We need a standing gym cable machine for commercial clubs: two swinging arms, loaded by weights, for shoulders, chest and upper back. Members should be able to do raises from hanging arms and also pull down from a high or wide start. Plan on 300 a year in our own small works. It's a middle-priced product. It lives indoors, with sweat and daily wiping.

Floor space is 1.6 x 1.0 m with the arms hanging, and nothing may stand above 2.4 m at any height setting with the arms down. Keep it under 350 kg, because some clubs are upstairs. Users weigh up to 150 kg and stand on the machine. Their shoulders are 1150 to 1550 mm above their feet, and the arms' pivots must match that in steps of 75 mm or less. Start angles should come in steps of 20 degrees or less, with at least 120 degrees of loaded swing from hanging. I want 100 N or more at each hand on the heaviest setting, and at least 20 settings.

One person must be able to change the height with under 100 N, without lifting the weights, and release any lock with under 50 N. Expect sideways jerks of 250 N at each hand, 500 N leaned on whatever steadies the body, and 600 N hung on whatever they hold to change the height. The cable needs six times its highest working tension. Give them somewhere to put a phone and keys, too.

---

## What 100 N at each hand asks of the stack

The middle of the grip lies 585 mm below the pivot when the arm hangs. The rope works on a cam at 130 mm radius. So 100 N at a hand needs 100 × 585 / 130 = 450 N in the rope. One pulley on the stack hangs in two falls of rope, so the stack must weigh 900 N, or 92 kg.

I use 18 plates of 450 × 90 × 15 mm, four of 350 × 90 × 15 and a 25 mm top weight. With stem and pulley they come to about 104 kg. That gives 104 × 9.81 / 2 = 510 N of rope tension, 113 N at the hand and 23 settings.

## One rope, two arms, either direction

| Choice | Taken | Alternative and why it loses |
|---|---|---|
| Weights | One stack, a rope end at each arm | Two 46 kg stacks: the same iron, but twice the rods and two settings to make |
| Matching shoulders | Pivots on a sliding carriage | Raising the floor: the shortest user would stand 400 mm above the tallest |
| Rope end on cam | At the bottom of the rim | At the side: full lever at once, but it loads only one direction |
| Carrying the carriage (446 N, estimated) | Gas spring, 400 to 490 N | Counterweight: 45 kg more takes the machine to the mass limit |
| Guides | Linear ball bearings | Plain bushes: about 154 N of drag, worked below |

The bottom anchor costs a soft start: the lever is 50 mm at 10° of cam travel, 99 at 20°, 122 at 30° and 130 from 40°. It lets the arms load upward and downward strokes. More plates cannot cure it, so I ask the buyer: may the first 26° stay under 100 N? The answer is still out.

## Changing height while the weights stay down

The rope drops from the left cam to a pulley on the base, crosses the tower over the stack, and comes down to a pulley under the carriage before rising to the right cam. When the carriage rises, the left run lengthens and the right run shortens. The right run leans by 33 mm, so the stack moves by just over 1 mm across the whole travel.

Fourteen holes at 55 mm put the pivots 1013 to 1728 mm above the platform. Rubber buffers end the travel at 728 mm, before the gas spring runs out of stroke.

The gas spring stands 290 mm off centre and twists the carriage by 446 × 0.29 = 129 N·m. The bearings are 252 mm apart, so they press on the rods with 1027 N in all. Plain bushes at a friction of 0.15 would drag 154 N.

The rope adds 510 × 0.271 = 138 N·m in the same sense. With both hands jerking sideways and the carriage at its lowest, each stand tube takes about 440 N sideways at its head: 250 × 1385 / 1099 from the hand plus 121 from the twists. Over 776 mm that is 341 N·m, or 61 MPa in 48 × 4 tube; 71 MPa if the jerk also takes the rope to 1125 N. Each tube passes through the sill and is welded to both its walls. Three set screws shift each rod's foot into line with the carriage.

## Setting and holding the arms

Each arm has its own bearings beside an index disc with 24 holes, 15° apart. A sprung 10 mm plunger locks the two together. A 250 N jerk puts 250 × 585 / 72 = 2.03 kN on it, or 26 MPa in shear and 2030 × 4.75 / 98 = 98 MPa in bending, against about 340 for C45. The 25 × 3 mm arm tube sees 250 × 487 = 122 N·m, or 119 MPa, a third of the yield of its S355.

A sprung roller in a notch of the cam holds an unloaded arm where it is pinned. A hinge lets the grip follow the hand 30° forward.

## Standing on it

The platform is 3 mm sheet on cross tubes at 205 mm centres. Their flat tops are 20 mm wide, so the sheet spans 185 mm. A foot 250 × 90 mm carrying 1500 N gives 6 × 185² / 8 = 25.7 N·m, or 190 MPa against 235. Raised lozenges give grip.

## Pieces and processes at 300 a year

| Family | Material | Process and what it asks |
|---|---|---|
| Frame and carriage tubes | S235 | Sawn, drilled, welded, powder-coated; stock sections |
| Discs, cheeks, brackets | S235 | Laser-cut, some folded; holes clear of bends |
| Hubs, sleeves | S235 | Turned; bearing seats finished after welding |
| Platform | S235 | Punched, embossed, folded; lozenges clear of bends |
| Weights | S235 | Sawn from flat bar, faced, drilled in a jig |
| Arms, handle | S355 | Bent tube, 50 mm radius |
| Pivot shafts | 42CrMo4 | Turned; bearing seats finished |
| Guide rods | Hardened shaft steel | Stock shaft, cut with an abrasive wheel; soft core tapped |
| Stack rods, stem, plungers, selector pin | C45 | Turned or drilled, then plated |
| Cams | PA6 | Turned, notches milled; screw threads are in steel |
| Plate bushes | PA6 | Injection-moulded; draft |
| Trays | ABS | Vacuum-formed; draft and radii |
| Pad | Plywood, foam, vinyl leathercloth | Routed, moulded, stretched |

Bought: nine nylon pulleys, 6004 and 6200 bearings, LM25UU linear bearings, gas spring, 4.8 mm coated 7 × 19 rope with swaged balls, and fasteners.

## Building it up

1. Weld and coat base, tower, carriage and arms; bolt the tower into the base.
2. Stand the stack rods, lower the weights over them, then fix the rods' heads. Fit the stack, top and base pulleys.
3. Stand the guide rods, slide on the carriage with its lower pulley, add brackets and height strip, and tighten each end of the rods with the carriage run to it.
4. Fit the gas spring, detents, guide pulleys, cams and arms.
5. Thread the rope, drive in the large pulleys' keeper pins over it and take up slack with the carriage at the top.
6. Add pad, platform, shroud, cover and trays.

## Check against the brief

| Target | Verdict |
|---|---|
| 1.6 × 1.0 m floor | Met: 1448 × 884 mm over the shoes and shroud |
| 2.4 m high, arms down | Met: 2.13 m at the pad, carriage at the top |
| 350 kg | About 304 kg, estimated, without the counterweights and stronger arms; to be tested by weighing |
| Shoulders 1150 to 1550 mm, steps of 75 | Met: 1013 to 1728 mm, steps of 55 |
| Start steps of 20°, 120° loaded | Met: 15° and at least 180°, as the arm stops, not drawn yet, must lie beyond upright |
| 100 N at each hand | Missed for roughly the first 26° of each stroke; 106 N at 30°, 113 N from 40°; open until the buyer answers |
| 20 settings | Met: 23 |
| Raises and pull-downs | Partly met: the cam winds rope either way, but on the lightest settings a pulled-down arm returns only part of the way until the hubs get counterweights |
| Height change under 100 N | To be tested: up to 50 N of imbalance plus friction, more once counterweights and stronger arms load the carriage, and a gas spring at the edge of its tolerance may exceed the limit, so each must be bled to suit |
| Weights stay down | Met if slack is taken up with the carriage at the top, where the rope is tightest; set lower down, about 1 mm of lift |
| Locks under 50 N | Springs give 12 to 36 N; to be tested with friction |
| 150 kg user | 190 MPa between tubes under a flat foot; weight on one heel, and on the front lip beyond the last tube, to be worked out, with more cross tubes if the sheet yields, then tested |
| 250 N jerks | Arm tube, plunger and stand tubes hold one jerk; the arm's top weld, at 54 MPa each full-load stroke, to be worked out for fatigue; the arm's hinge, the guide rods' sag and the welds to be tested |
| 500 N lean | 20 MPa at the pad post's foot; to be tested |
| 600 N on the handle | 97 MPa in its tube; weld to be tested |
| Cable six times | Rope met for steady lifts: about 16 kN against 6 × 510 N = 3.1 kN. A 250 N jerk can give 1125 N at full lever, and more in the soft start: measure the peak, then proof-load the swaged ends to six times it, with a stronger rope if that passes 16 kN |
| Phone and keys | Met: three trays, 25 mm deep. The wide one reaches 25 mm further forward than the others: on their 60 mm of flat floor a wider phone would lie tilted, and it has 85 mm |
| Sweat and daily wiping | Most steel is coated, plated or stainless; springs and most screws are bare or only blackened and need a zinc-flake coat; to be tested |
| Middle price | Not costed; parts and hours to be priced |
| 300 a year in own works | Not shown: hours per machine, and which processes go outside, to be worked out |

## What stays open

- Arms dropped under load swing through rest and can meet about 12° inward. A cam that works both ways cannot have a peg there. The carriage can: rubber stops on it must halt each arm, hanging or upright, before a hand is caught between the two, at an angle to be worked out.
- The arms are not made for a user who hangs on them. Some will, so arm, hinge, hub and shaft must be sized for 150 kg on one grip, which may add mass. A raised arm still swings down under such a user, so the instruction panel, still blank, must carry a printed warning against hanging.
- On the lightest settings, an arm pinned level and pulled down does not return fully by itself; there are no counterweights on the arms. Each hub must get one, its mass to be worked out, with a stronger gas spring that is bled to suit each carriage.
- Raised arms need room: 1.72 m of width when level, and about 2.6 m of height when upright at the top setting.

The model that follows still lacks six changes, and all of them must be in it before release: arm stops, stronger arms and mounts, counterweights, the stronger gas spring, the coat on screws and springs, and the printed warning.

design.py (build123d, millimetres) builds the pieces and their assembly, and ends with product, the parts list, where each made piece names the folder of its shop programs. Its other words: bodies: what moves as one, the first standing still; joins: how the copies of a body hold; joints: a tree, each at 0 in the pose drawn; after: joints that move first; holds_by: the pair that keeps a setting, or hand, or load; flexible: thin and springy; stops: copies that meet at the end of a range; couples: gears, screws, belts and cables; followers: pushed along until they touch; springs: their two ends; cables: drawn only; order: each copy with the way it comes from, and how far; show: about six seconds of the product at work; comes_out: pulls right out; carries: the load of its use; yearly: how many are made in a year; spec: the ratings, loads, sizes and flows of such a product. Part 1 of 3:

FILE: design.py
"""Standing multi-flight machine: two arms on a sliding carriage lift one weight stack through one rope."""
from math import asin, atan2, cos, degrees, hypot, radians, sin, tan

from build123d import *


SIDES = (-1, 1)  # left, right
RIGHT, LEFT, BACK, FRONT, UP, DOWN = (1, 0, 0), (-1, 0, 0), (0, 1, 0), (0, -1, 0), (0, 0, 1), (0, 0, -1)
CLEAR = {8: 9, 10: 11, 12: 13.5}  # clearance holes for metric screws
M10_SLIP = 10.2  # bore of a bush or eye that an M10 screw locates
WIDE_CLEAR = 7.5  # for M6 screws whose places lie across bends or welds
WASHER = {6: (6.4, 12, 1.6), 8: (8.4, 16, 1.6), 10: (10.5, 20, 2)}  # ISO 7089: bore, outside, thickness
SHIM, SKIRT_GAP = WASHER[10][2], WASHER[6][2]  # gaps between welded or bent sizes, packed to suit with washers
RIVET_NUT = (9, 14)  # M6, in the 3 mm tube walls
PITCH = {5: 0.8, 6: 1, 8: 1.25, 10: 1.5, 12: 1.75}
SHEET, BRACKET, PLATE, THICK = 3, 5, 6, 8  # steel gauges
EASE = 0.5  # chamfer on turned ends

# Tubes: across, high, wall, corner radius; round ones: diameter, wall
BASE_TUBE, TOWER_TUBE, CARRIAGE_TUBE, POST_TUBE = (40, 100, 3, 10), (50, 100, 3, 12), (40, 80, 3, 6), (40, 40, 3, 6)
ROUND_TUBE, ARM_TUBE = (48, 4), (25, 3)
CRUSH_TUBE, CRUSH_HOLE = (15, 2), 15.2  # lines each bolt hole through a box tube

# Tower
UPRIGHT_X, TOWER_TOP, TOP_SLOPE = 345, 1897, 25
TOWER_IN, TOWER_OUT, TOWER_BACK = UPRIGHT_X - TOWER_TUBE[0] / 2, UPRIGHT_X + TOWER_TUBE[0] / 2, TOWER_TUBE[1] / 2
BEAM_LOW, BEAM_HIGH, ROPE_HOLE = 95, 1655, 16
BEAM_TOP = BEAM_HIGH + TOWER_TUBE[0] / 2
JOINT_BOLTS, JOINT_W = (52, 196), 70
DECK, DECK_Y = (230, 130), -30
SHROUD_T, SHROUD_Z, SHROUD_BACK, SHROUD_R = 1.2, (70, 1918), 105, 4
SHROUD_SCREWS = (260, 790, 1320, 1850)
COVER_BACK, COVER_FRONT, COVER_SCREW, APRON_W, APRON_H, APRON_R, APRON_Y = 60, 58, 32, 466, 140, 40, -128
PANEL, PANEL_Z = (456, 100, 2), 1775
TRAY_WIDE, TRAY_NARROW, TRAY_X, TRAY_Y, TRAY_RIM = 290, 140, 222, 100, 10
WIDE_TRAY_Y = 125  # it reaches further forward, so that a phone lies flat
TRAY_DEEP, TRAY_T, TRAY_R, TRAY_DRAFT = 25, 2.3, 30, 8

# Base and platform
FOOT_D, SHOE_D, SHOE_SOLE, SHOE_H = 138, 148, 5, 13
FOOT_TOP = SHOE_SOLE + PLATE
RAIL_IN = TOWER_OUT + SHIM + PLATE
RAIL_OUT, RAIL_X = RAIL_IN + BASE_TUBE[0], RAIL_IN + BASE_TUBE[0] / 2
RAIL_Z, RAIL_BACK, RAIL_FRONT = 124, 72, -1248
RAIL_TOP = RAIL_Z + BASE_TUBE[1] / 2
LEG_X, LEG_Y, LEG_TOP = RAIL_OUT - BASE_TUBE[1] / 2, RAIL_FRONT - BASE_TUBE[0] / 2, RAIL_TOP - 4
CROSS_Y = [-1108 + 205 * k for k in range(4)]
SILL_TOP = 124  # the flat cross tube under the guides
STAND_FOOT, STAND_HOLE = SILL_TOP - BASE_TUBE[0] - 5, ROUND_TUBE[0] + 0.5  # the stand tubes pass through it and are welded to both its walls
PLATFORM_BACK, PLATFORM_FRONT, SKIRT, SKIRT_R, SKIRT_CUT = -470, -1292, 50, 3, 14
PLATFORM_X, PLATFORM_L = RAIL_OUT + SKIRT_GAP + SHEET, PLATFORM_BACK - PLATFORM_FRONT
PLATFORM_SCREWS, PLATFORM_SCREW_Z = (-650, -975), 138
TREAD, TREAD_H, TREAD_PITCH, TREAD_COUNT = (20, 3), 1.5, 56, (15, 14)
SKIRT_ROWS = (28, 34)  # clear of the bending die

# Guides, side brackets and height strip
GUIDE_X, GUIDE_Y, GUIDE_D, GUIDE_Z = 328, -195, 25, (850, 1979)
STAND_TOP, SOCKET, BUFFER = 900, (56, 8), (50, 10)
SOCKET_CUP, JACK_DROP, JACK_L = (33, 57), 25, 10  # three set screws shift each rod's foot by up to 3, into line with the carriage
EAR_HOLE = 13.5
SIDE_Y, SIDE_BOLTS, TAB_BACK, EAR_W, EAR_R = (-150, -66), (1015, 1376, 1737), 32, 56, 8
HEIGHT_Y, HEIGHT_LOW, HEIGHT_STEP, HEIGHT_HOLES, HEIGHT_SET = -120, 1153, 55, 14, 5
HEIGHT_Z = HEIGHT_LOW + HEIGHT_SET * HEIGHT_STEP
STRIP_Z, STRIP_SCREW_Y, STRIP_SCREWS = (1122, 1898), -88, (1180, 1510, 1840)
STRIP_FACE = TOWER_OUT + PLATE + SHEET
GAS_X, GAS_EYE, GAS_EYE_W, GAS_LUG = 290, 16, 12, (30, 25, 15)  # a gas spring carries the carriage's weight
GAS_BODY, GAS_ROD, GAS_OPEN, GAS_SPARE = (28, 980), (12, 830), 1780, 10  # it stands rod down, with stroke to spare when the buffers stop the carriage

# Carriage
SLEEVE_Z, SLEEVE_BORE = (1204, 1527), 38
LM25, CLIP_T, CLIP_GROOVE, CLIP_EDGE = (40, 59), 1.75, (42.5, 1.85), 4  # LM25UU linear bearings behind DIN 472 rings
SEAT_DEEP = CLIP_EDGE + CLIP_GROOVE[1] + LM25[1] + 0.15
PIVOT_X, PIVOT_Z, LOBE_Z, NIP, LOBE_R, NOTCH_Z, PEAK_Z = 160, 1465, 1262, 55, 55, 1254, 1395
LOBE_X = (-PIVOT_X - NIP, -PIVOT_X + NIP, PIVOT_X - NIP, PIVOT_X + NIP)
CARRIAGE_FRONT, CARRIAGE_BACK = GUIDE_Y - CARRIAGE_TUBE[0] / 2, GUIDE_Y + CARRIAGE_TUBE[0] / 2
CARRIAGE_LOW, CARRIAGE_TOP = LOBE_Z - CARRIAGE_TUBE[1] / 2, PIVOT_Z + CARRIAGE_TUBE[1] / 2
COPE_END = GUIDE_X - 13
LATCH_X, LATCH_H, LATCH_R, LATCH_BEND = 400, 80, 20, 10
POST_TOP, PAD_Y, PAD_Z, PAD_TILT = 1668, -344, 1596, 35
PAD, PAD_R, PAD_EDGE, PAD_BOARD, PAD_FOAM, VINYL, PAD_WRAP = (138, 168), 24, 6, 18, 20, 1, 15
PAD_PLATE, PAD_SCREW_X, TEE_D = (104, 80), 38, 10

# Rope and pulleys
ROPE_D, GROOVE_DEPTH, GROOVE_R = 6, 8, 3.5  # 4.8 mm 7 x 19 steel rope, coated
SMALL_D, LARGE_D, PULLEY_W, PULLEY_BOSS, PULLEY_WALL, PULLEY_GAP = 105, 125, 28, 13, 3, 36
CHEEK_GAP = PULLEY_GAP + 0.6  # between welded cheeks, with room for their coat
SMALL_R, LARGE_R = (d / 2 - GROOVE_DEPTH + ROPE_D / 2 for d in (SMALL_D, LARGE_D))  # to the rope's middle
B6200, B6004 = (10, 16.4, 30, 9), (20, 27, 42, 12)  # ball bearings: bore, inner ring, outside, width
ROPE_Y = CARRIAGE_FRONT - BRACKET - PULLEY_GAP / 2
SKEW = atan2(PIVOT_X - SMALL_R, -ROPE_Y)  # the large pulleys point from the stack to the cams
CHEEK_R, CHEEK_TAB, CHEEK_REACH, TOP_CHEEK_W, TOP_REACH = 68, 40, 84, 44, 70
KEEPER_D, KEEPER_EDGE = 6, 9  # a pin 3 off each large pulley's rim keeps a slack rope in its groove
KEEPER_R = LARGE_D / 2 + 3 + KEEPER_D / 2
CAP = (50, 8)

# Pivot units; depths count from the stack's middle toward the user
SHAFT_D, SPACER, CAM_BACK = 25, 10, 221
CAM_D, CAM_T, CAM_BORE, CAM_HOLE = 270, 26, 190, 8.2  # a nylon ring behind the disc
BALL_D, ANCHOR_R, ANCHOR_W, SWIVEL_D, JOURNAL_D, MOUTH = 12, 131, 20, 24, 14, 28  # the rope ends in a swivel at the rim
BALL_HOLE, BALL_SEAT, BALL_ENTRY, SWIVEL_PLAY = 12.5, 7, 8.5, 0.3
DISC_D, DISC_BACK = 290, CAM_BACK + 2 * B6004[3] + SPACER
DISC_FACE = DISC_BACK + THICK
INDEX_R, INDEX_STEP, SCALE_END, PIN_HOLE = 72, 15, 120, 11
SCREW_R = 114
INDEX_ANGLES, TICK_ANGLES = range(0, 360, INDEX_STEP), range(-SCALE_END, SCALE_END + 1, INDEX_STEP)
RIM_SCREWS, CAM_SCREWS = [(SCREW_R, 270 + s * 18) for s in SIDES], [(SCREW_R, a) for a in (0, 90, 180)]  # radius, angle
SCALE_R, SCALE_W, SCALE_T, TICK = 111, 28, 1, 8
HUB_D, HUB_BACK, HUB_FRONT, HUB_PLATE_D = 52, DISC_BACK + SPACER, 348, 188
SEAT_STEP, HUB_SEAT = 38, B6004[2] - 0.02  # bore between two bearing seats, and the seats
PIN_D, PIN_HEAD, PIN_TAIL, PIN_NOSE, PIN_STROKE, PIN_GAP = 10, 14, 8, 7.5, 10, 3
BARREL_D, BARREL_L, BARREL_END, KNOB = 22, 42, 4, (36, 12)
SPRING_D, SPRING_WIRE, SPRING_L, SPRING_FREE = 13.2, 1.2, 22, 27
BARREL_TOP = PIN_GAP + BARREL_L
SPRING_SEAT = BARREL_TOP - BARREL_END - SPRING_L
ARM_Y, HINGE_DROP, HINGE_D, HINGE_SEAT, LUG, LUG_DROP = -322, 43, 12, 18, (45, 36), 62
FORK_IN, FORK_DROP, FORK_R, FORK_WAIST = 54, 42, 5, 30
SWING, HEEL, HEEL_R = 30, (34, 3), 12  # a pin in the fork's heel, behind and above the hinge, ends the forward swing
STOP_SLEEVE, STOP_BORE, STOP_BLOCK, STOP_PAD, STOP_DOWN = (24, 20), HINGE_D - 0.4, (20, 32, 22), (20, 8), 20
COIL_R, COIL_WIRE, COIL_PITCH, COIL_TURNS, COIL_LEGS, COIL_ROOM = 9, 3.5, 3.9, 6, (19, 36), 30  # return spring in the lug
COIL_PRELOAD = 35  # degrees: 2 N m at rest and 4 at the stop, against the 0.9 and 3.3 of an arm pinned upright
HINGE_HOLE, HINGE_L, HINGE_TAP, HINGE_PLAY = HINGE_D + 0.1, FORK_IN + 2 * BRACKET + 0.6, 21, 0.4
ARM_TOP = PIVOT_Z - HINGE_DROP - FORK_DROP - BRACKET - THICK
ARM_KNEE, HANDLE_KNEE, KNEE_ANGLE, KNEE_R = 1025, 1178, 45, 50
HANDLE_TOP = LOBE_Z + CARRIAGE_TUBE[1] / 2 - CARRIAGE_TUBE[2]
ARM_REACH, HANDLE_REACH, ARM_GRIP, HANDLE_GRIP = 344, 245, 254, 138
GRIP_D, GRIP_BORE, COLLAR, END_CAP, END_SOCKET, COLLAR_BORE = 33, ARM_TUBE[0] - 0.6, (38, 12), (38, 18), 12, ARM_TUBE[0] + 0.3

# Centring detents: a sprung roller in a notch in each cam's bore holds 8 N m, against the 6 of a level arm
NOTCH_DEEP, NOTCH_FLANK, NOTCH_ROOT, NOTCH_BLEND = 10, 35, 10, 15
ROLLER_R = (CAM_BORE - B6200[2]) / 2 + NOTCH_DEEP
LEVER_T, LEVER_ARM, LEVER_TAIL, LEVER_W, HOOK_HOLE = 10, (60, -NOTCH_DEEP / 2), (-28, -50), 18, 5
LEVER_X, LEVER_Z = PIVOT_X - LEVER_ARM[0], PIVOT_Z - ROLLER_R - LEVER_ARM[1]
DETENT_POST, POST_FACE, DETENT_BUSH, ROLLER_SPACER = (25, 15), 199, (16, LEVER_T + 0.5), (16, 21)
PULL_D, PULL_WIRE, PULL_COILS, PULL_FREE, PULL_L = 18, 2.5, 29, 102, 2 * (LEVER_X + LEVER_TAIL[0])

# Weight stack
WIDE, NARROW, STACK_DEPTH, WEIGHT_T, WEIGHT_GAP, TOP_T = 450, 350, 90, 15, 2, 25
WIDE_COUNT, NARROW_COUNT, PINNED = 18, 4, 13
ROD_X, ROD_D, WEIGHT_HOLE, SELECT_HOLE, BUSH_DEEP, BUMPER = 65, 20, 25, 10, 7, (55, 38)
ROD_Z = (BEAM_LOW + TOWER_TUBE[0] / 2, BEAM_HIGH - TOWER_TUBE[0] / 2)
LEVELS = [ROD_Z[0] + BUMPER[1] + k * (WEIGHT_T + WEIGHT_GAP) for k in range(WIDE_COUNT + NARROW_COUNT + 1)]
TOP_Z, SELECT_Z = LEVELS[-1], LEVELS[PINNED] + WEIGHT_T / 2
ROD_SPACER, DOWEL = 100, (10, 60)  # with the spacers out, the plates pass over the rods one by one
STEM_D, STEM_Z, STEM_TAP, STEM_TIP = 22, (136, 600), 45, 16  # the adjuster goes 28 further in, and takes up 56 of rope
STEM_HOLE = 12  # 3 of play either way with the plate's hole, for the summed errors of the plates
GUIDE_PLAY, BARB, BARB_SINK = 0.4, 0.4, (28, 3)
BARB_LEDGE, SPIGOT_D = BARB_SINK[1] - 0.2, WEIGHT_HOLE - 0.1
YOKE_Z, YOKE_BASE, YOKE_W, YOKE_TOP, STACK_PULLEY_Z = 640, (76, 10), 92, 40, 714
SELECT_D, SELECT_IN, SELECT_THREAD, MAGNET_T, SELECT_NECK, SELECT_HEAD = 8, 80, 14, 3, (16, 41), (40, 12)


def at(x, y, z, along=UP, across=None):
    """A place whose z axis points along, and whose x axis points across."""
    return Location(Plane((x, y, z), x_dir=across or (BACK if abs(along[0]) == 1 else RIGHT), z_dir=along))


def polar(r, angle):
    return r * cos(radians(angle)), r * sin(radians(angle))


def holes(d, places, depth=None):
    with Locations(*places):
        Hole(d / 2, depth)


def tapped(d, depth, *places):
    """Blind threads, drilled two pitches deeper."""
    holes(d, places, depth)
    holes(d - PITCH[d], places, depth + 2 * PITCH[d])


def box_tube(section, plane, length):
    w, h, wall, r = section
    with BuildPart() as p:
        with BuildSketch(plane):
            RectangleRounded(w, h, r)
            RectangleRounded(w - 2 * wall, h - 2 * wall, r - wall, mode=Mode.SUBTRACT)
        extrude(amount=length)
    return p.part


def ring(d, bore, length, z=0):
    with BuildPart() as p:
        with BuildSketch(Plane.XY.offset(z)):
            Circle(d / 2)
            if bore:
                Circle(bore / 2, mode=Mode.SUBTRACT)
        extrude(amount=length)
    return p.part


def turned(*steps, bore=0, ease=EASE):
    """Steps of (diameter, length) from z = 0 upward, with both ends chamfered."""
    with BuildPart() as p:
        z = 0
        for d, length in steps:
            add(ring(d, bore, length, z))
            z += length
        ends = p.faces().sort_by(Axis.Z)
        chamfer([ends[0].outer_wire().edge(), ends[-1].outer_wire().edge()], ease)
    return p.part


def folded(plane, points, thickness, radius, width):
    """A bent strip: points run along the middle of the sheet, radius is the inner one."""
    points = [Vector(point) for point in points]
    ways = [(b - a).normalized() for a, b in zip(points, points[1:])]
    mitres = [(a + b).rotate(Axis.Z, 90) * thickness / 2 / (1 + a.dot(b)) for a, b in zip(ways[:1] + ways, ways + ways[-1:])]
    with BuildPart() as p:
        with BuildSketch(plane) as strip:
            Polygon(*[c - m for c, m in zip(points, mitres)], *[c + m for c, m in zip(points, mitres)][::-1], align=None)
            for corner, a, b in zip(points[1:], ways, ways[1:]):
                fillet(strip.vertices().sort_by_distance(corner + (b - a) * thickness / 2)[0], radius)
                fillet(strip.vertices().sort_by_distance(corner - (b - a) * thickness / 2)[0], radius + thickness)
        extrude(amount=width / 2, both=True)
    return p.part


def plate(size, thickness, radius, hole=0, places=()):
    with BuildPart() as p:
        with BuildSketch():
            RectangleRounded(*size, radius)
        extrude(amount=thickness)
        if hole:
            holes(hole, places)
    return p.part


# ---- Base

def make_side_rail():
    with BuildPart() as p:
        add(box_tube(BASE_TUBE, Plane.XZ.offset(-RAIL_BACK), RAIL_BACK - RAIL_FRONT))
        holes(RIVET_NUT[0], [at(0, y, PLATFORM_SCREW_Z - RAIL_Z, RIGHT) for y in PLATFORM_SCREWS])
    return p.part


def make_cross_tube():
    return box_tube(BASE_TUBE, Plane.YZ.offset(-RAIL_IN), 2 * RAIL_IN)


def make_sill():
    with BuildPart() as p:
        add(make_cross_tube().rotate(Axis.X, 90))
        holes(STAND_HOLE, [(s * GUIDE_X, 0) for s in SIDES])
    return p.part


def make_front_leg():
    return box_tube(BASE_TUBE, Plane.XY, LEG_TOP - FOOT_TOP)


def make_joint_plate():
    return plate((JOINT_W, JOINT_BOLTS[1] - JOINT_BOLTS[0] + 36), PLATE, 10, CLEAR[10], [(0, z - RAIL_Z) for z in JOINT_BOLTS])


def make_foot_plate():
    return ring(FOOT_D, 12, PLATE)  # drain hole


def make_shoe():
    with BuildPart() as p:
        add(ring(SHOE_D, 0, SHOE_H))
        fillet(p.edges().group_by(Axis.Z)[-1], 4)
        add(ring(FOOT_D + 0.4, 0, SHOE_H, SHOE_SOLE), mode=Mode.SUBTRACT)
    return p.part


JACKS = [at(*polar(ROUND_TUBE[0] / 2, a), STAND_TOP - STAND_FOOT - JACK_DROP, (*polar(1, a), 0), UP) for a in (90, 210, 330)]
SOCKET_DEEP = STAND_TOP + SOCKET[1] - GUIDE_Z[0] + SHIM


def make_stand_tube():
    with BuildPart() as p:
        add(ring(ROUND_TUBE[0], ROUND_TUBE[0] - 2 * ROUND_TUBE[1], STAND_TOP - STAND_FOOT))
        holes(6, JACKS, 2 * ROUND_TUBE[1])
    return p.part


def make_rod_socket():
    """The rod stands on its floor until the screw at its head lifts it."""
    with BuildPart() as p:
        add(turned(SOCKET, SOCKET_CUP))
        holes(GUIDE_D + 0.2, [at(0, 0, 0, DOWN)], SOCKET_DEEP)
    return p.part


def make_guide_buffer():
    return ring(BUFFER[0], GUIDE_D + 1, BUFFER[1])


def treads():
    """Places of the tread's lozenges: on the top, and on the skirts as (along, down from the top, slant)."""
    nx, ny = TREAD_COUNT
    top = [((i - (nx - k) / 2) * TREAD_PITCH, (j - (ny - k) / 2) * TREAD_PITCH, slant)
           for k, slant in ((1, 45), (2, -45)) for i in range(nx - k + 1) for j in range(ny - k + 1)]
    skirt = [((i - nx + 1) * TREAD_PITCH / 2, SKIRT_ROWS[i % 2], (45, -45)[i % 2]) for i in range(1, 2 * nx - 2)]
    side = [t for t in skirt if all(abs(t[0] - y + PLATFORM_BACK - PLATFORM_L / 2) > 20 for y in PLATFORM_SCREWS)]
    return top, skirt, side


def embossed(sheet, places):
    """Raises a lozenge from the face at each place."""
    with BuildPart() as lozenge:
        with BuildSketch():
            Rectangle(TREAD[0] + 2 * TREAD_H, TREAD[1] + 2 * TREAD_H)
        extrude(amount=TREAD_H, taper=45)
    foot, *crown = lozenge.faces().sort_by(Axis.Z)
    faces = [face.moved(place) for place in places for face in crown]
    for face in sheet.faces():
        middle, normal = face.center(), face.normal_at()
        here = [place for place in places if abs(normal.dot(place.z_axis.direction)) > 0.99 and abs(normal.dot(place.position - middle)) < 0.01]
        faces.append(Face(face.outer_wire(), face.inner_wires() + [foot.outer_wire().moved(place) for place in here]) if here else face)
    return Solid(Shell(faces))


def make_platform(tread=True):
    """Its origin is the middle of the top face."""
    x, y, mid, bend = PLATFORM_X, PLATFORM_L / 2, SHEET / 2, SKIRT_R + SHEET
    top, skirt, side = treads()
    places = [Pos(u, v) * Rot(Z=a) for u, v, a in top] + [at(u, -y, -v, FRONT) * Rot(Z=a) for u, v, a in skirt]
    places += [at(s * x, u, -v, (s, 0, 0)) * Rot(Z=a) for s in SIDES for u, v, a in side]
    with BuildPart() as p:
        add(folded(Plane.XZ.offset(-bend / 2), [(mid - x, -SKIRT), (mid - x, -mid), (x - mid, -mid), (x - mid, -SKIRT)], SHEET, SKIRT_R, 2 * y - bend))
        add(folded(Plane.YZ, [(0, -mid), (mid - y, -mid), (mid - y, -SKIRT)], SHEET, SKIRT_R, 2 * (x - bend)))
        chamfer([e for e in p.edges().group_by(Axis.Z)[0] if abs(e.length - SHEET) < 0.01 and e.center().Y < 0], SKIRT_CUT)
        holes(WIDE_CLEAR, [at(0, v - PLATFORM_BACK + y, PLATFORM_SCREW_Z - RAIL_TOP - SHEET, RIGHT) for v in PLATFORM_SCREWS])
    return embossed(p.part, places + [place * Pos(Z=-SHEET) for place in places]) if tread else p.part


# ---- Tower

def make_upright():
    with BuildPart() as p:
        add(box_tube(TOWER_TUBE, Plane.XY.offset(FOOT_TOP), TOWER_TOP + TOWER_BACK))
        split(bisect_by=Plane(Pos(Z=TOWER_TOP) * Rot(X=TOP_SLOPE)), keep=Keep.BOTTOM)
        holes(CRUSH_HOLE, [at(0, 0, z, RIGHT) for z in JOINT_BOLTS + SIDE_BOLTS])
        holes(RIVET_NUT[0], [at(0, TOWER_BACK, z, BACK) for z in SHROUD_SCREWS], 2 * TOWER_TUBE[2])
    return p.part


def make_beam():
    with BuildPart() as p:
        add(box_tube(TOWER_TUBE, Plane.YZ.offset(-TOWER_IN).rotated((90, 0, 0)), 2 * TOWER_IN))
        holes(CRUSH_HOLE, [(s * ROD_X, 0) for s in SIDES])
        holes(ROPE_HOLE, [(s * SMALL_R, 0) for s in SIDES])
        holes(WEIGHT_HOLE, [(0, 0, TOWER_TUBE[0] / 2)], 2 * TOWER_TUBE[2])  # the stem's tip dips in when a dropped stack squeezes the bumpers
    return p.part

def make_crush_tube(length):
    return ring(CRUSH_TUBE[0], CRUSH_TUBE[0] - 2 * CRUSH_TUBE[1], length, -length / 2)


def make_pulley_deck():
    with BuildPart() as p:
        add(plate(DECK, PLATE, 10))
        with BuildSketch():
            with Locations(*[(s * (SMALL_R + ROD_X) / 2, -DECK_Y) for s in SIDES]):
                SlotCenterToCenter(ROD_X - SMALL_R, ROPE_HOLE + 8)  # clears a rope bush and a screw's head
        extrude(amount=PLATE, mode=Mode.SUBTRACT)
    return p.part

def make_top_cheek():
    x, top = TOP_CHEEK_W / 2, KEEPER_R + KEEPER_EDGE
    with BuildPart() as p:
        with BuildSketch() as face:
            Polygon((-x, -TOP_REACH), (x, -TOP_REACH), (x, top), (-x, top), align=None)
            fillet(face.vertices().group_by(Axis.Y)[-1], 15)
        extrude(amount=BRACKET)
        holes(CLEAR[10], [(0, 0)])
        holes(KEEPER_D, [(0, KEEPER_R)])
    return p.part


def make_end_plate():
    return plate((TOWER_TUBE[0], 110), PLATE, TOWER_TUBE[3], 6, [(0, s * COVER_SCREW) for s in SIDES])


def make_shroud():
    near, far = TOWER_BACK + SHROUD_T / 2, SHROUD_BACK
    half = [(TOWER_OUT - 8, near), (TOWER_IN, near), (TOWER_IN - far + near, far)]
    with BuildPart() as p:
        add(folded(Plane.XY.offset(sum(SHROUD_Z) / 2), half + [(-x, y) for x, y in half[::-1]], SHROUD_T, SHROUD_R, SHROUD_Z[1] - SHROUD_Z[0]))
        holes(WIDE_CLEAR, [at(s * UPRIGHT_X, 0, z, BACK) for s in SIDES for z in SHROUD_SCREWS])
    return p.part


COVER = Pos(Z=TOWER_TOP) * Rot(X=TOP_SLOPE) * Pos(Z=PLATE)  # underside of the top cover
WIDE_TRAY_MIDDLE = (TRAY_Y - WIDE_TRAY_Y) / 2
TRAYS = ((-TRAY_X, 0, TRAY_NARROW, TRAY_Y), (0, WIDE_TRAY_MIDDLE, TRAY_WIDE, WIDE_TRAY_Y), (TRAY_X, 0, TRAY_NARROW, TRAY_Y))


def make_top_cover():
    slope, mid = radians(TOP_SLOPE), SHEET / 2
    knee = (APRON_Y + mid + (PLATE + mid) * sin(slope)) / cos(slope)
    hem = (knee - APRON_H * sin(slope), mid - APRON_H * cos(slope))
    with BuildPart() as p:
        add(plate((2 * TOWER_OUT, COVER_BACK + COVER_FRONT), SHEET, TOWER_TUBE[3]).moved(Pos(Y=(COVER_BACK - COVER_FRONT) / 2)))
        add(folded(Plane.YZ, [(0, mid), (knee, mid), hem], SHEET, 12, APRON_W))
        fillet([e for e in p.edges() if abs(e.length - SHEET) < 0.01 and e.center().Z < hem[1] + 1], APRON_R)
        holes(WIDE_CLEAR, [(s * UPRIGHT_X, t * COVER_SCREW) for s in SIDES for t in SIDES])
        with BuildSketch():
            for x, y, width, depth in TRAYS:
                with Locations((x, y)):
                    RectangleRounded(width - 2 * TRAY_RIM + 5, depth - 2 * TRAY_RIM + 5, TRAY_R - TRAY_RIM + 2.5)
        extrude(amount=SHEET, mode=Mode.SUBTRACT)
    return p.part


def tray_form(width, depth, skin):
    """The hollow of a tray with the slab above it, grown downward by skin."""
    with BuildPart() as p:
        with BuildSketch(Plane.XY.offset(TRAY_T - skin)):
            inset = TRAY_RIM + TRAY_T - skin * tan(radians(45 - TRAY_DRAFT / 2))
            RectangleRounded(width - 2 * inset, depth - 2 * inset, TRAY_R - inset)
        extrude(amount=-TRAY_DEEP, taper=TRAY_DRAFT)
        fillet(p.edges().group_by(Axis.Z)[0], 5 + skin)
        mouth = p.edges().group_by(Axis.Z)[-1]
        add(plate((width + 40, depth + 40), 10, TRAY_R).moved(Pos(Z=TRAY_T - skin)))
        fillet([e for e in p.edges() if any((e.center() - m.center()).length < 0.01 for m in mouth)], TRAY_T + 1 - skin)
    return p.part


def make_tray(width, depth=TRAY_Y):
    with BuildPart() as p:
        add(tray_form(width, depth, TRAY_T))
        add(tray_form(width, depth, 0), mode=Mode.SUBTRACT)
        with BuildSketch(Plane.XY.offset(TRAY_T)):
            RectangleRounded(width, depth, TRAY_R)
        extrude(amount=-2 * TRAY_DEEP, mode=Mode.INTERSECT)
    return p.part


def make_instruction_panel():
    with BuildPart() as p:
        with BuildSketch() as face:
            Rectangle(*PANEL[:2])
            fillet(face.vertices().group_by(Axis.Y)[0], APRON_R / 2)
        extrude(amount=PANEL[2])
    return p.part


def make_side_bracket(side):
    """Its inner face lies on x = 0; the ear at the top holds the guide rod."""
    front, back = SIDE_Y
    low, ear, top = SIDE_BOLTS[0], GUIDE_Z[1] - EAR_R - 4, GUIDE_Z[1] + PLATE / 2
    outline = [(TAB_BACK, low + 25), (TAB_BACK, low - 27), (back - 14, low - 27), (front, low + 50), (front, STRIP_Z[1]),
               (GUIDE_Y - EAR_W / 2, ear), (GUIDE_Y + EAR_W / 2, ear), (back, STRIP_Z[1] + 6)]
    for z in SIDE_BOLTS[:0:-1]:
        outline += [(back, z + 82), (back + 46, z + 40), (TAB_BACK, z + 25), (TAB_BACK, z - 27), (back, z - 30)]
    rod = side * (GUIDE_X - TOWER_OUT)
    with BuildPart() as p:
        with BuildSketch(Plane.YZ) as web:
            Polygon(*outline, (back, low + 82), align=None)
            fillet(web.vertices().filter_by_position(Axis.Y, 0, STRIP_Z[1] - 1), 10)
        extrude(amount=side * PLATE, dir=RIGHT)
        add(folded(Plane.XZ.offset(-GUIDE_Y), [(side * PLATE / 2, ear), (side * PLATE / 2, top), (rod, top)], PLATE, EAR_R, EAR_W))
        with Locations((rod, GUIDE_Y, top)):
            Cylinder(EAR_W / 2, PLATE)
            Hole(EAR_HOLE / 2)
        holes(CLEAR[10], [at(0, 0, z, RIGHT) for z in SIDE_BOLTS])
        if side < 0:
            holes(PIN_HOLE + 2, [at(0, HEIGHT_Y, HEIGHT_LOW + k * HEIGHT_STEP, RIGHT) for k in range(HEIGHT_HOLES)])
            holes(6, [at(0, STRIP_SCREW_Y, z, RIGHT) for z in STRIP_SCREWS])
    return p.part


def make_height_strip():
    with BuildPart() as p:
        add(plate((SIDE_Y[1] - SIDE_Y[0], STRIP_Z[1] - STRIP_Z[0]), SHEET, 8).moved(Pos(sum(SIDE_Y) / 2, sum(STRIP_Z) / 2)))
        holes(PIN_HOLE, [(HEIGHT_Y, HEIGHT_LOW + k * HEIGHT_STEP) for k in range(HEIGHT_HOLES)])
        holes(WIDE_CLEAR, [(STRIP_SCREW_Y, z) for z in STRIP_SCREWS])  # room to set the strip to the pin
    return p.part


ROD_TAP, ROD_LEAD = 25, (0.5, 2)  # a cone at each end, deep and long, leads the rod into the ball bushings


def make_guide_rod():
    length, r, (deep, cone) = GUIDE_Z[1] - GUIDE_Z[0], GUIDE_D / 2, ROD_LEAD
    with BuildPart() as p:
        with BuildSketch(Plane.XZ):
            Polygon((0, 0), (r - deep, 0), (r, cone), (r, length - cone), (r - deep, length), (0, length), align=None)
        revolve(axis=Axis.Z)
        tapped(10, ROD_TAP, (0, 0, length))
    return p.part


# ---- Carriage

def make_gas_lug():
    with BuildPart() as p:
        Box(*GAS_LUG, align=(Align.CENTER, Align.CENTER, Align.MIN))
        Hole(10 / 2)
    return p.part


def make_sleeve(seat=LM25[0]):
    length = SLEEVE_Z[1] - SLEEVE_Z[0]
    ends = [at(0, 0, 0, DOWN), at(0, 0, length)]
    with BuildPart() as p:
        add(turned((ROUND_TUBE[0], length), bore=SLEEVE_BORE))
        holes(seat, ends, SEAT_DEEP)
        with Locations(*ends):
            add(ring(CLIP_GROOVE[0], 0, -CLIP_GROOVE[1], -CLIP_EDGE), mode=Mode.SUBTRACT)
    return p.part


def coped_tube():
    with BuildPart() as p:
        add(box_tube(CARRIAGE_TUBE, Plane.YZ.offset(-COPE_END), 2 * COPE_END))
        holes(ROUND_TUBE[0], [(s * GUIDE_X, 0) for s in SIDES])
    return p.part


def make_pulley_tube():
    with BuildPart() as p:
        add(coped_tube())
        holes(CRUSH_HOLE, [at(x, 0, 0, FRONT) for x in LOBE_X])
        holes(ARM_TUBE[0] + 0.5, [at(0, 0, -CARRIAGE_TUBE[1] / 2, DOWN)], 10)
    return p.part


def make_pivot_tube():
    with BuildPart() as p:
        add(coped_tube())
        holes(SHAFT_D, [at(s * PIVOT_X, 0, 0, FRONT) for s in SIDES])
    return p.part


SHAFT_BACK, SHAFT_END = -CARRIAGE_BACK - 5, HUB_FRONT - 1.5  # short of the last bearing, so that the cap clamps the inner rings


def make_pivot_shaft():
    with BuildPart() as p:
        add(turned((SHAFT_D - 0.2, CAM_BACK - SHAFT_BACK), (B6004[0] - 0.01, SHAFT_END - CAM_BACK)))
        tapped(10, ROD_TAP, (0, 0, SHAFT_END - SHAFT_BACK))
    return p.part


def make_pad_post():
    return box_tube(POST_TUBE, Plane.XY, POST_TOP - CARRIAGE_TOP)


PAD_FACE = (0, -cos(radians(PAD_TILT)), sin(radians(PAD_TILT)))


def make_pad_arm():
    length = CARRIAGE_FRONT - PAD_Y
    with BuildPart() as p:
        add(box_tube(POST_TUBE, Plane.XZ, length + POST_TUBE[1]))
        split(bisect_by=Plane(at(0, -length, 0, PAD_FACE)), keep=Keep.BOTTOM)
    return p.part


PAD_SCREWS = [(s * PAD_SCREW_X, 0) for s in SIDES]


def make_pad_plate():
    return plate(PAD_PLATE, BRACKET, 12, CLEAR[8], PAD_SCREWS)


def make_pad_board():
    return plate(PAD, PAD_BOARD, PAD_R, TEE_D, PAD_SCREWS)


def cushion(grow, height):
    with BuildPart() as p:
        add(plate((PAD[0] + 2 * grow, PAD[1] + 2 * grow), height, PAD_R + grow))
        fillet(p.edges().group_by(Axis.Z)[-1], PAD_EDGE + grow)
    return p.part


def make_pad_foam():
    return cushion(0, PAD_FOAM)


def make_pad_cover():
    with BuildPart() as p:
        add(cushion(VINYL, PAD_BOARD + PAD_FOAM + 2 * VINYL).moved(Pos(Z=-VINYL)))
        add(cushion(0, PAD_BOARD + PAD_FOAM), mode=Mode.SUBTRACT)
        with BuildSketch():
            RectangleRounded(PAD[0] - 2 * PAD_WRAP, PAD[1] - 2 * PAD_WRAP, PAD_R - PAD_WRAP)
        extrude(amount=-VINYL, mode=Mode.SUBTRACT)
    return p.part


def make_latch_bracket():
    """Its origin is on the sleeve's axis, level with the height pin."""
    x, y, start = GUIDE_X - LATCH_X + THICK / 2, HEIGHT_Y - GUIDE_Y, 3 * THICK
    with BuildPart() as p:
        add(folded(Plane.XY, [(-ROUND_TUBE[0] / 2, 0), (x, 0), (x, start)], THICK, LATCH_BEND, LATCH_H))
        with BuildSketch(Plane.YZ.offset(x)):
            Polygon((start, -LATCH_H / 2), (y + 6, -LATCH_R), (y + LATCH_R + 2, -6), (y + LATCH_R + 2, 6), (y + 6, LATCH_R), (start, LATCH_H / 2), align=None)
            with Locations((y, 0)):
                Circle(BARREL_D / 2 + 0.15, mode=Mode.SUBTRACT)
        extrude(amount=THICK / 2, both=True)
    return p.part


def make_lobed_plate():
    x, inner, clear = LOBE_X[3], LOBE_X[2], DISC_D / 2 + 6
    rise = PIVOT_Z - LOBE_Z
    with BuildPart() as p:
        with BuildSketch() as face:
            with BuildLine():
                Polyline((0, NOTCH_Z - LOBE_Z), (0, rise), (PIVOT_X, rise), (PIVOT_X, LOBE_R), (x, LOBE_R))
                ThreePointArc((x, LOBE_R), (x + LOBE_R, 0), (x, -LOBE_R))
                Line((x, -LOBE_R), (inner, -LOBE_R))
                TangentArc((inner, -LOBE_R), (0, NOTCH_Z - LOBE_Z), tangent=(-1, 0))
            make_face()
            with Locations((PIVOT_X, rise)):
                Circle(clear, mode=Mode.SUBTRACT)
            mirror(about=Plane.YZ)
            with Locations((0, PEAK_Z - LOBE_Z)):
                Rectangle(PIVOT_X, rise, align=(Align.CENTER, Align.MIN), mode=Mode.SUBTRACT)
                Circle(17)
        extrude(amount=BRACKET)
        holes(CLEAR[10], [(x, 0) for x in LOBE_X])
    return p.part


def bent_tube(drop, reach):
    """Runs down from the origin to its knee, then forward and down."""
    down, forward = polar(reach, KNEE_ANGLE)
    with BuildPart() as p:
        with BuildLine(Plane.YZ):
            FilletPolyline((0, 0), (0, -drop), (-forward, -drop - down), radius=KNEE_R)
        with BuildSketch():
            Circle(ARM_TUBE[0] / 2)
            Circle(ARM_TUBE[0] / 2 - ARM_TUBE[1], mode=Mode.SUBTRACT)
        sweep()
    return p.part


def make_handle():
    return bent_tube(HANDLE_TOP - HANDLE_KNEE, HANDLE_REACH)


def make_arm():
    return bent_tube(ARM_TOP - ARM_KNEE, ARM_REACH)


def make_grip(length):
    return ring(GRIP_D, GRIP_BORE, length)


def make_collar():
    with BuildPart() as p:
        add(turned(COLLAR, bore=COLLAR_BORE, ease=1))
        holes(5, [at(COLLAR[0] / 2, 0, COLLAR[1] / 2, RIGHT)], COLLAR[0] / 2)
    return p.part


def make_end_cap():
    with BuildPart() as p:
        add(turned(END_CAP, ease=1.5))
        holes(COLLAR_BORE, [at(0, 0, 0, DOWN)], END_SOCKET)
        holes(5, [at(END_CAP[0] / 2, 0, END_SOCKET / 2, RIGHT)], END_CAP[0] / 2)
    return p.part


# ---- Pulley brackets

def make_pulley_cheek(keeper):
    """The keeper's hole lies in the tab (-1), or in an ear opposite it (1)."""
    with BuildPart() as p:
        with BuildSketch() as face:
            Circle(CHEEK_R)
            Rectangle(CHEEK_TAB, CHEEK_REACH, align=(Align.CENTER, Align.MAX))
            fillet(face.vertices().filter_by_position(Axis.Y, 1 - CHEEK_REACH, -1), 6)
            with Locations((0, keeper * KEEPER_R)):
                Circle(KEEPER_EDGE)
                Circle(KEEPER_D / 2, mode=Mode.SUBTRACT)
        extrude(amount=BRACKET)
        holes(CLEAR[10], [(0, 0)])
    return p.part


CAP_H, CSK = CAP[1] + 1, 2.24  # an ISO 10642 head is 2.24 d across


def make_cap():
    with BuildPart() as p:
        add(turned((B6004[1] - 1, CAP_H - CAP[1]), CAP))
        with Locations((0, 0, CAP_H)):
            CounterSinkHole(CLEAR[10] / 2, CSK * 10 / 2, counter_sink_angle=90)
    return p.part


# ---- Pivot units

RING_BACK = DISC_BACK - CAM_T
GROOVE_Z = -ROPE_Y - RING_BACK


def track():
    """The cam's bore, with the notch that the roller rests in."""
    apex = ROLLER_R + B6200[2] / 2 / cos(radians(NOTCH_FLANK))
    x, y = polar(CAM_BORE / 4, NOTCH_FLANK)
    with BuildSketch() as s:
        Circle(CAM_BORE / 2)
        Polygon((0, -apex), (x, y - apex), (-x, y - apex), align=None)
        fillet(s.vertices().group_by(Axis.Y)[1], NOTCH_BLEND)
        fillet(s.vertices().group_by(Axis.Y)[0], NOTCH_ROOT)
    return s.sketch


def make_cam():
    with BuildPart() as p:
        add(turned((CAM_D, CAM_T), ease=1))
        with BuildSketch(Plane.XZ):
            with Locations((CAM_D / 2, GROOVE_Z)):
                SlotOverall(2 * GROOVE_DEPTH, 2 * GROOVE_R)
        revolve(axis=Axis.Z, mode=Mode.SUBTRACT)
        with BuildSketch():
            add(track())
            SlotCenterPoint((0, -ANCHOR_R - MOUTH), (0, -ANCHOR_R), MOUTH)
        extrude(amount=CAM_T, mode=Mode.SUBTRACT)
        holes(CAM_HOLE, [polar(*place) for place in RIM_SCREWS + CAM_SCREWS])
    return p.part


def make_anchor_plate():
    """Carries the swivel's rear journal; its origin is on the pivot's axis."""
    swivel, screws = (0, -ANCHOR_R), [polar(*place) for place in RIM_SCREWS]
    with BuildPart() as p:
        with BuildSketch():
            for screw in screws:
                SlotCenterPoint((Vector(swivel) + Vector(screw)) / 2, screw, ANCHOR_W)
            with Locations(swivel):
                Circle(JOURNAL_D / 2 + PLATE)
        extrude(amount=PLATE)
        holes(JOURNAL_D, [swivel])
        holes(8, screws)
    return p.part


def make_rope_swivel():
    """The ball goes up through the front hole, moves along the slot and drops on its seat; the origin is on the rope."""
    journal = (JOURNAL_D - 0.15, PLATE)
    with BuildPart() as p:
        add(turned(journal, (SWIVEL_D, CAM_T - 2 * SWIVEL_PLAY), journal).moved(Pos(Z=SWIVEL_PLAY - PLATE - GROOVE_Z)))
        holes(BALL_HOLE, [at(0, 0, BALL_ENTRY, BACK)])
        holes(BALL_HOLE, [at(0, SWIVEL_D / 2, 0, BACK)], SWIVEL_D / 2 + BALL_SEAT)
        with BuildSketch(Plane.XZ):
            SlotCenterPoint((0, BALL_ENTRY / 2), (0, 0), 2 * GROOVE_R)
        extrude(amount=SWIVEL_D, mode=Mode.SUBTRACT)
    return p.part


def make_index_disc():
    with BuildPart() as p:
        add(ring(DISC_D, HUB_D + 0.3, THICK))
        holes(PIN_HOLE, [polar(INDEX_R, 90 + a) for a in INDEX_ANGLES])
        holes(CAM_HOLE, [polar(*place) for place in RIM_SCREWS])
        holes(8, [polar(*place) for place in CAM_SCREWS])
        holes(JOURNAL_D, [(0, -ANCHOR_R)])
    return p.part


def make_detent_post():
    """Stands between the carriage's cross tubes; its origin is the lever's pivot, on the front face."""
    low, high = LOBE_Z + CARRIAGE_TUBE[1] / 2, PIVOT_Z - CARRIAGE_TUBE[1] / 2
    with BuildPart() as p:
        with Locations((0, low - LEVER_Z)):
            Box(DETENT_POST[0], high - low, DETENT_POST[1], align=(Align.CENTER, Align.MIN, Align.MAX))
        Hole(10 / 2)
    return p.part


def make_detent_lever():
    with BuildPart() as p:
        with BuildSketch():
            Circle(DETENT_BUSH[0] / 2 + 7)
            for end in (LEVER_ARM, LEVER_TAIL):
                SlotCenterPoint(Vector(end) / 2, end, LEVER_W)
            with Locations(LEVER_ARM):
                Circle(11)
        extrude(amount=LEVER_T / 2, both=True)
        holes(DETENT_BUSH[0], [(0, 0)])
        holes(10, [LEVER_ARM])
        holes(HOOK_HOLE, [LEVER_TAIL])
    return p.part


def make_detent_bush():
    return turned((DETENT_BUSH[0] - 0.08, DETENT_BUSH[1]), bore=M10_SLIP, ease=0.3)


def make_roller_spacer():
    return turned(ROLLER_SPACER, bore=M10_SLIP, ease=0.3)


def make_detent_spring():
    """Its hooks run in the levers' holes."""
    return ring(PULL_D, PULL_D - 2 * PULL_WIRE, PULL_L)


TICK_W, TICK_DEEP = 0.15, 0.3


def make_scale():
    with BuildPart() as p:
        with BuildSketch():
            SlotArc(CenterArc((0, 0), SCALE_R, 90 - SCALE_END, 2 * SCALE_END, mode=Mode.PRIVATE), SCALE_W)
        extrude(amount=SCALE_T)
        with BuildSketch(Plane.XY.offset(SCALE_T)):
            with PolarLocations(SCALE_R, len(TICK_ANGLES), 90 - SCALE_END, len(TICK_ANGLES) * INDEX_STEP):
                Rectangle(TICK, TICK_W)
        extrude(amount=-TICK_DEEP, mode=Mode.SUBTRACT)
    return p.part


HUB_L, CAM_HUB_L = HUB_FRONT - HUB_BACK, DISC_FACE - 1 - CAM_BACK
CAM_SEATS = (B6004[3], CAM_HUB_L - B6004[3] - SPACER)  # depths, from the back and the front


def make_spacer(length):
    return turned((B6004[1] - 1, length), bore=B6004[0] + 0.2, ease=0.3)


def make_hub(seat=HUB_SEAT):
    with BuildPart() as p:
        add(turned((HUB_D, HUB_L), bore=SEAT_STEP))
        holes(seat, [at(0, 0, 0, DOWN), at(0, 0, HUB_L)], B6004[3])
    return p.part

def make_cam_hub(seat=HUB_SEAT):
    with BuildPart() as p:
        add(turned((HUB_D, CAM_HUB_L), bore=SEAT_STEP))
        holes(seat, [at(0, 0, 0, DOWN)], CAM_SEATS[0])
        holes(seat, [at(0, 0, CAM_HUB_L)], CAM_SEATS[1])
    return p.part


def make_hub_plate():
    with BuildPart() as p:
        add(ring(HUB_PLATE_D, HUB_D + 0.3, THICK))
        holes(BARREL_D + 0.3, [(0, INDEX_R)])
    return p.part


LUG_TOP, LUG_FLOOR = 17, COIL_R + COIL_WIRE / 2

def make_hinge_lug():
    """Its origin is on the hub's axis; a channel in its back takes the return spring."""
    with BuildPart() as p:
        with BuildSketch():
            with Locations((0, -LUG_TOP)):
                Rectangle(LUG[0], LUG_DROP - LUG_TOP, align=(Align.CENTER, Align.MAX))
            Circle(HUB_D / 2, mode=Mode.SUBTRACT)
        extrude(amount=LUG[1] / 2, both=True)
        with BuildSketch(Plane.XY.offset(LUG_FLOOR)):
            Rectangle(COIL_ROOM, LUG_DROP, align=(Align.CENTER, Align.MAX))
        extrude(amount=-LUG[1], mode=Mode.SUBTRACT)
        holes(HINGE_SEAT, [at(0, -HINGE_DROP, 0, RIGHT)])
    return p.part


def make_hinge_bush():
    return turned((24, (FORK_IN - LUG[0]) / 2 - HINGE_PLAY), (HINGE_SEAT + 0.06, (LUG[0] - COIL_ROOM) / 2), bore=HINGE_D + 0.15)  # its flange is shut in by the fork


def make_hinge_pin():
    with BuildPart() as p:
        add(turned((HINGE_D, HINGE_L)))
        tapped(8, HINGE_TAP, at(0, 0, 0, DOWN), at(0, 0, HINGE_L))
    return p.part


def make_arm_flange():
    """Carries the arm's bending out to the fork's corners."""
    return plate((FORK_IN - 2 * FORK_R, LUG[1]), THICK, 2)


def make_fork():
    """Its origin is on the hinge's axis."""
    x, z, y = (FORK_IN + BRACKET) / 2, -FORK_DROP - BRACKET / 2, LUG[1] / 2
    back, top = HEEL[0] + HEEL_R, HEEL[1] + HEEL_R
    with BuildPart() as p:
        add(folded(Plane.XZ, [(-x, -FORK_WAIST), (-x, z), (x, z), (x, -FORK_WAIST)], BRACKET, FORK_R, LUG[1]))
        with BuildSketch(*[Plane.YZ.offset(s * x) for s in SIDES]) as cheek:
            Polygon((-y, -FORK_WAIST), (y, -FORK_WAIST), (back, top - 2 * HEEL_R), (back, top), (-y, top), align=None)
            fillet(cheek.vertices().filter_by_position(Axis.Y, 1 - FORK_WAIST, top), HEEL_R)
        extrude(amount=BRACKET / 2, both=True)
        holes(HINGE_HOLE, [at(0, 0, 0, RIGHT), at(0, *HEEL, RIGHT)])
    return p.part


def make_stop_sleeve():
    return ring(STOP_SLEEVE[0], STOP_BORE, STOP_SLEEVE[1], -STOP_SLEEVE[1] / 2)


def make_stop_block():
    """The stop sleeve lands on its top, and the buffer on its front meets the fork."""
    with BuildPart() as p:
        with Locations((0, STOP_DOWN)):
            Box(*STOP_BLOCK, align=(Align.CENTER, Align.MAX, Align.MIN))
        Hole(6 / 2)
    return p.part


LEG_DIP = degrees(asin((COIL_R + (HINGE_D + COIL_WIRE) / 2) / hypot(*HEEL)) - atan2(HEEL[1], HEEL[0]))
COIL_ANGLE = 360 * COIL_TURNS + 90 + LEG_DIP
COIL_L = COIL_PITCH * COIL_ANGLE / 360
COIL_ENDS = [at(COIL_L / 2, -COIL_R, 0, DOWN), at(-COIL_L / 2, *polar(COIL_R, 90 - LEG_DIP), (0, *polar(1, -LEG_DIP)))]


def make_return_spring():
    """One leg lies on the floor of the lug's channel, the other under the pin in the fork's heel."""
    with BuildPart() as p:
        with BuildSketch():
            with Locations((0, COIL_R)):
                RectangleRounded(COIL_L + COIL_WIRE + 0.2, COIL_WIRE - 0.2, 1)  # close coils, drawn as a ring
        revolve(axis=Axis.X)
        for end, length in zip(COIL_ENDS, COIL_LEGS):
            add(end * ring(COIL_WIRE, 0, length))
    return p.part


# ---- Pull pins; z = 0 is the face of the disc or strip that they lock into

def make_pin_barrel():
    with BuildPart() as p:
        add(turned((BARREL_D, BARREL_L), bore=PIN_TAIL + 0.5))
        holes(PIN_HEAD, [at(0, 0, 0, DOWN)], BARREL_L - BARREL_END)
    return p.part


THREAD_RELIEF = (4.6, 2)


def make_plunger():
    """From its tip: nose, head, spring guide that ends the stroke, tail, and M6 for the knob."""
    return turned((PIN_D, PIN_NOSE + 1), (PIN_HEAD - 0.2, SPRING_SEAT - 1), (PIN_D, SPRING_L - PIN_STROKE), (PIN_TAIL, PIN_STROKE + BARREL_END),
                  THREAD_RELIEF, (6, KNOB[1] - THREAD_RELIEF[1]), ease=0.8)


def make_pin_spring():
    return ring(SPRING_D, SPRING_D - 2 * SPRING_WIRE, SPRING_L)


def make_pin_knob():
    with BuildPart() as p:
        add(ring(KNOB[0], 6, KNOB[1]))
        fillet(p.edges().filter_by(GeomType.CIRCLE).group_by(SortBy.RADIUS)[-1], 3)
    return p.part


# ---- Weight stack

def weight(width, thickness, middle, cross):
    with BuildPart() as p:
        Box(width, STACK_DEPTH, thickness, align=(Align.CENTER, Align.CENTER, Align.MIN))
        holes(WEIGHT_HOLE, [(s * ROD_X, 0) for s in SIDES])
        holes(middle, [(0, 0)])
        holes(cross, [at(0, 0, thickness / 2, FRONT)])
    return p.part


def make_weight_plate(width):
    return weight(width, WEIGHT_T, WEIGHT_HOLE, SELECT_HOLE)


def make_top_weight():
    """For the lightest load the selector parks in the hollow pin that holds the stem."""
    with BuildPart() as p:
        add(weight(NARROW, TOP_T, STEM_D + 0.5, STEM_HOLE))
        holes(BARB_SINK[0], [at(s * ROD_X, 0, 0, DOWN) for s in SIDES], BARB_SINK[1])
    return p.part


def make_plate_bush():
    bore, seat = ROD_D / 2 + GUIDE_PLAY, WEIGHT_HOLE / 2 - 0.15
    with BuildPart() as p:
        with BuildSketch(Plane.XZ):  # drops into its plate and is captive on the rod
            Polygon((bore + 0.15, WEIGHT_GAP), (bore, -BUSH_DEEP), (seat - 0.15, -BUSH_DEEP), (seat, 0), (17, 0), (17, WEIGHT_GAP), align=None)
        revolve(axis=Axis.Z)
    return p.part


def make_guide_sleeve():
    """Its barb snaps out into the counterbore under the top weight."""
    bore, seat, barb = (ROD_D + GUIDE_PLAY) / 2, SPIGOT_D / 2, WEIGHT_HOLE / 2 + BARB
    with BuildPart() as p:
        with BuildSketch(Plane.XZ):
            Polygon((bore, 0.3), (seat - 0.2, 0.3), (barb, BARB_LEDGE - 0.6), (barb, BARB_LEDGE), (seat, BARB_LEDGE), (seat, TOP_T), (bore, TOP_T), align=None)
        revolve(axis=Axis.Z)
        add(turned((32, 55), (38, 10), bore=2 * bore).moved(Pos(Z=TOP_T)))
    return p.part


STEM_HOLES = [z + WEIGHT_T / 2 - STEM_Z[0] for z in LEVELS[:-1]] + [TOP_Z + TOP_T / 2 - STEM_Z[0]]


def make_stem():
    length = STEM_Z[1] - STEM_Z[0]
    with BuildPart() as p:
        with BuildSketch(Plane.XZ):
            Polygon((0, 0), (STEM_D / 4, 0), (STEM_D / 2, STEM_TIP), (STEM_D / 2, length), (0, length), align=None)
        revolve(axis=Axis.Z)
        tapped(12, STEM_TAP, (0, 0, length))
        holes(STEM_HOLE, [at(0, 0, z, FRONT) for z in STEM_HOLES])
    return p.part


ROD_FOOT, ROD_HEAD = ROD_Z[0] + SHIM, ROD_Z[1] - ROD_SPACER
ROD_L = ROD_HEAD - ROD_FOOT


def make_stack_rod():
    """It hangs from the screw at its head; a pin in its foot stands in the low beam."""
    with BuildPart() as p:
        add(ring(ROD_D, 0, ROD_L))
        tapped(10, ROD_TAP, at(0, 0, ROD_L))
        holes(DOWEL[0], [at(0, 0, 0, DOWN)], ROD_TAP)
    return p.part


def make_rod_spacer():
    return ring(ROD_D, CLEAR[10], ROD_SPACER)


def make_bumper():
    return ring(BUMPER[0], ROD_D, BUMPER[1])


def make_yoke_base():
    with BuildPart() as p:
        Box(YOKE_BASE[0], CHEEK_GAP, YOKE_BASE[1], align=(Align.CENTER, Align.CENTER, Align.MIN))
        Hole(CLEAR[12] / 2)
    return p.part


def make_yoke_cheek():
    low, foot, x = YOKE_Z - STACK_PULLEY_Z + YOKE_BASE[1] / 2, YOKE_BASE[0] / 2, YOKE_W / 2
    with BuildPart() as p:
        with BuildSketch() as face:
            Polygon((-foot, low), (foot, low), (x, 0), (x, YOKE_TOP), (-x, YOKE_TOP), (-x, 0), align=None)
            fillet(face.vertices().group_by(Axis.Y)[-1], 16)
            Circle(CLEAR[10] / 2, mode=Mode.SUBTRACT)
        extrude(amount=BRACKET)
    return p.part


def make_selector_pin():
    return turned((SELECT_D, SELECT_IN + MAGNET_T + SELECT_THREAD), ease=1)


def make_selector_knob():
    with BuildPart() as p:
        add(ring(SELECT_NECK[0], 0, SELECT_NECK[1]))
        add(ring(SELECT_HEAD[0], 0, SELECT_HEAD[1], SELECT_NECK[1]))
        fillet(p.edges().filter_by(GeomType.CIRCLE).group_by(SortBy.RADIUS)[-1], 4)
        tapped(SELECT_D, SELECT_THREAD + 3, at(0, 0, 0, DOWN))
    return p.part


# ---- Bought parts

def hexagon(across_flats, height, bore=0, z=0):
    with BuildPart() as p:
        with BuildSketch(Plane.XY.offset(z)):
            RegularPolygon(across_flats / 2, 6, major_radius=False)
            if bore:
                Circle(bore / 2, mode=Mode.SUBTRACT)
        extrude(amount=height)
    return p.part


def make_button_screw(d, length):
    r, h = 0.875 * d, 0.55 * d
    with BuildPart() as p:
        with BuildSketch(Plane.XZ):
            Polygon((0, -length), (d / 2, -length), (d / 2, 0), (r, 0), (r, 0.15 * h), (0.9 * r, 0.4 * h), (0.4 * r, h), (0, h), align=None)
        revolve(axis=Axis.Z)
        add(hexagon(0.6 * d, h, z=0.4 * h), mode=Mode.SUBTRACT)
    return p.part


def make_countersunk_screw(d, length):
    r = CSK * d / 2
    with BuildPart() as p:
        with BuildSketch(Plane.XZ):
            Polygon((0, -length), (d / 2, -length), (d / 2, d / 2 - r), (r, 0), (0, 0), align=None)
        revolve(axis=Axis.Z)
        add(hexagon(0.6 * d, d, z=-0.4 * d), mode=Mode.SUBTRACT)
    return p.part
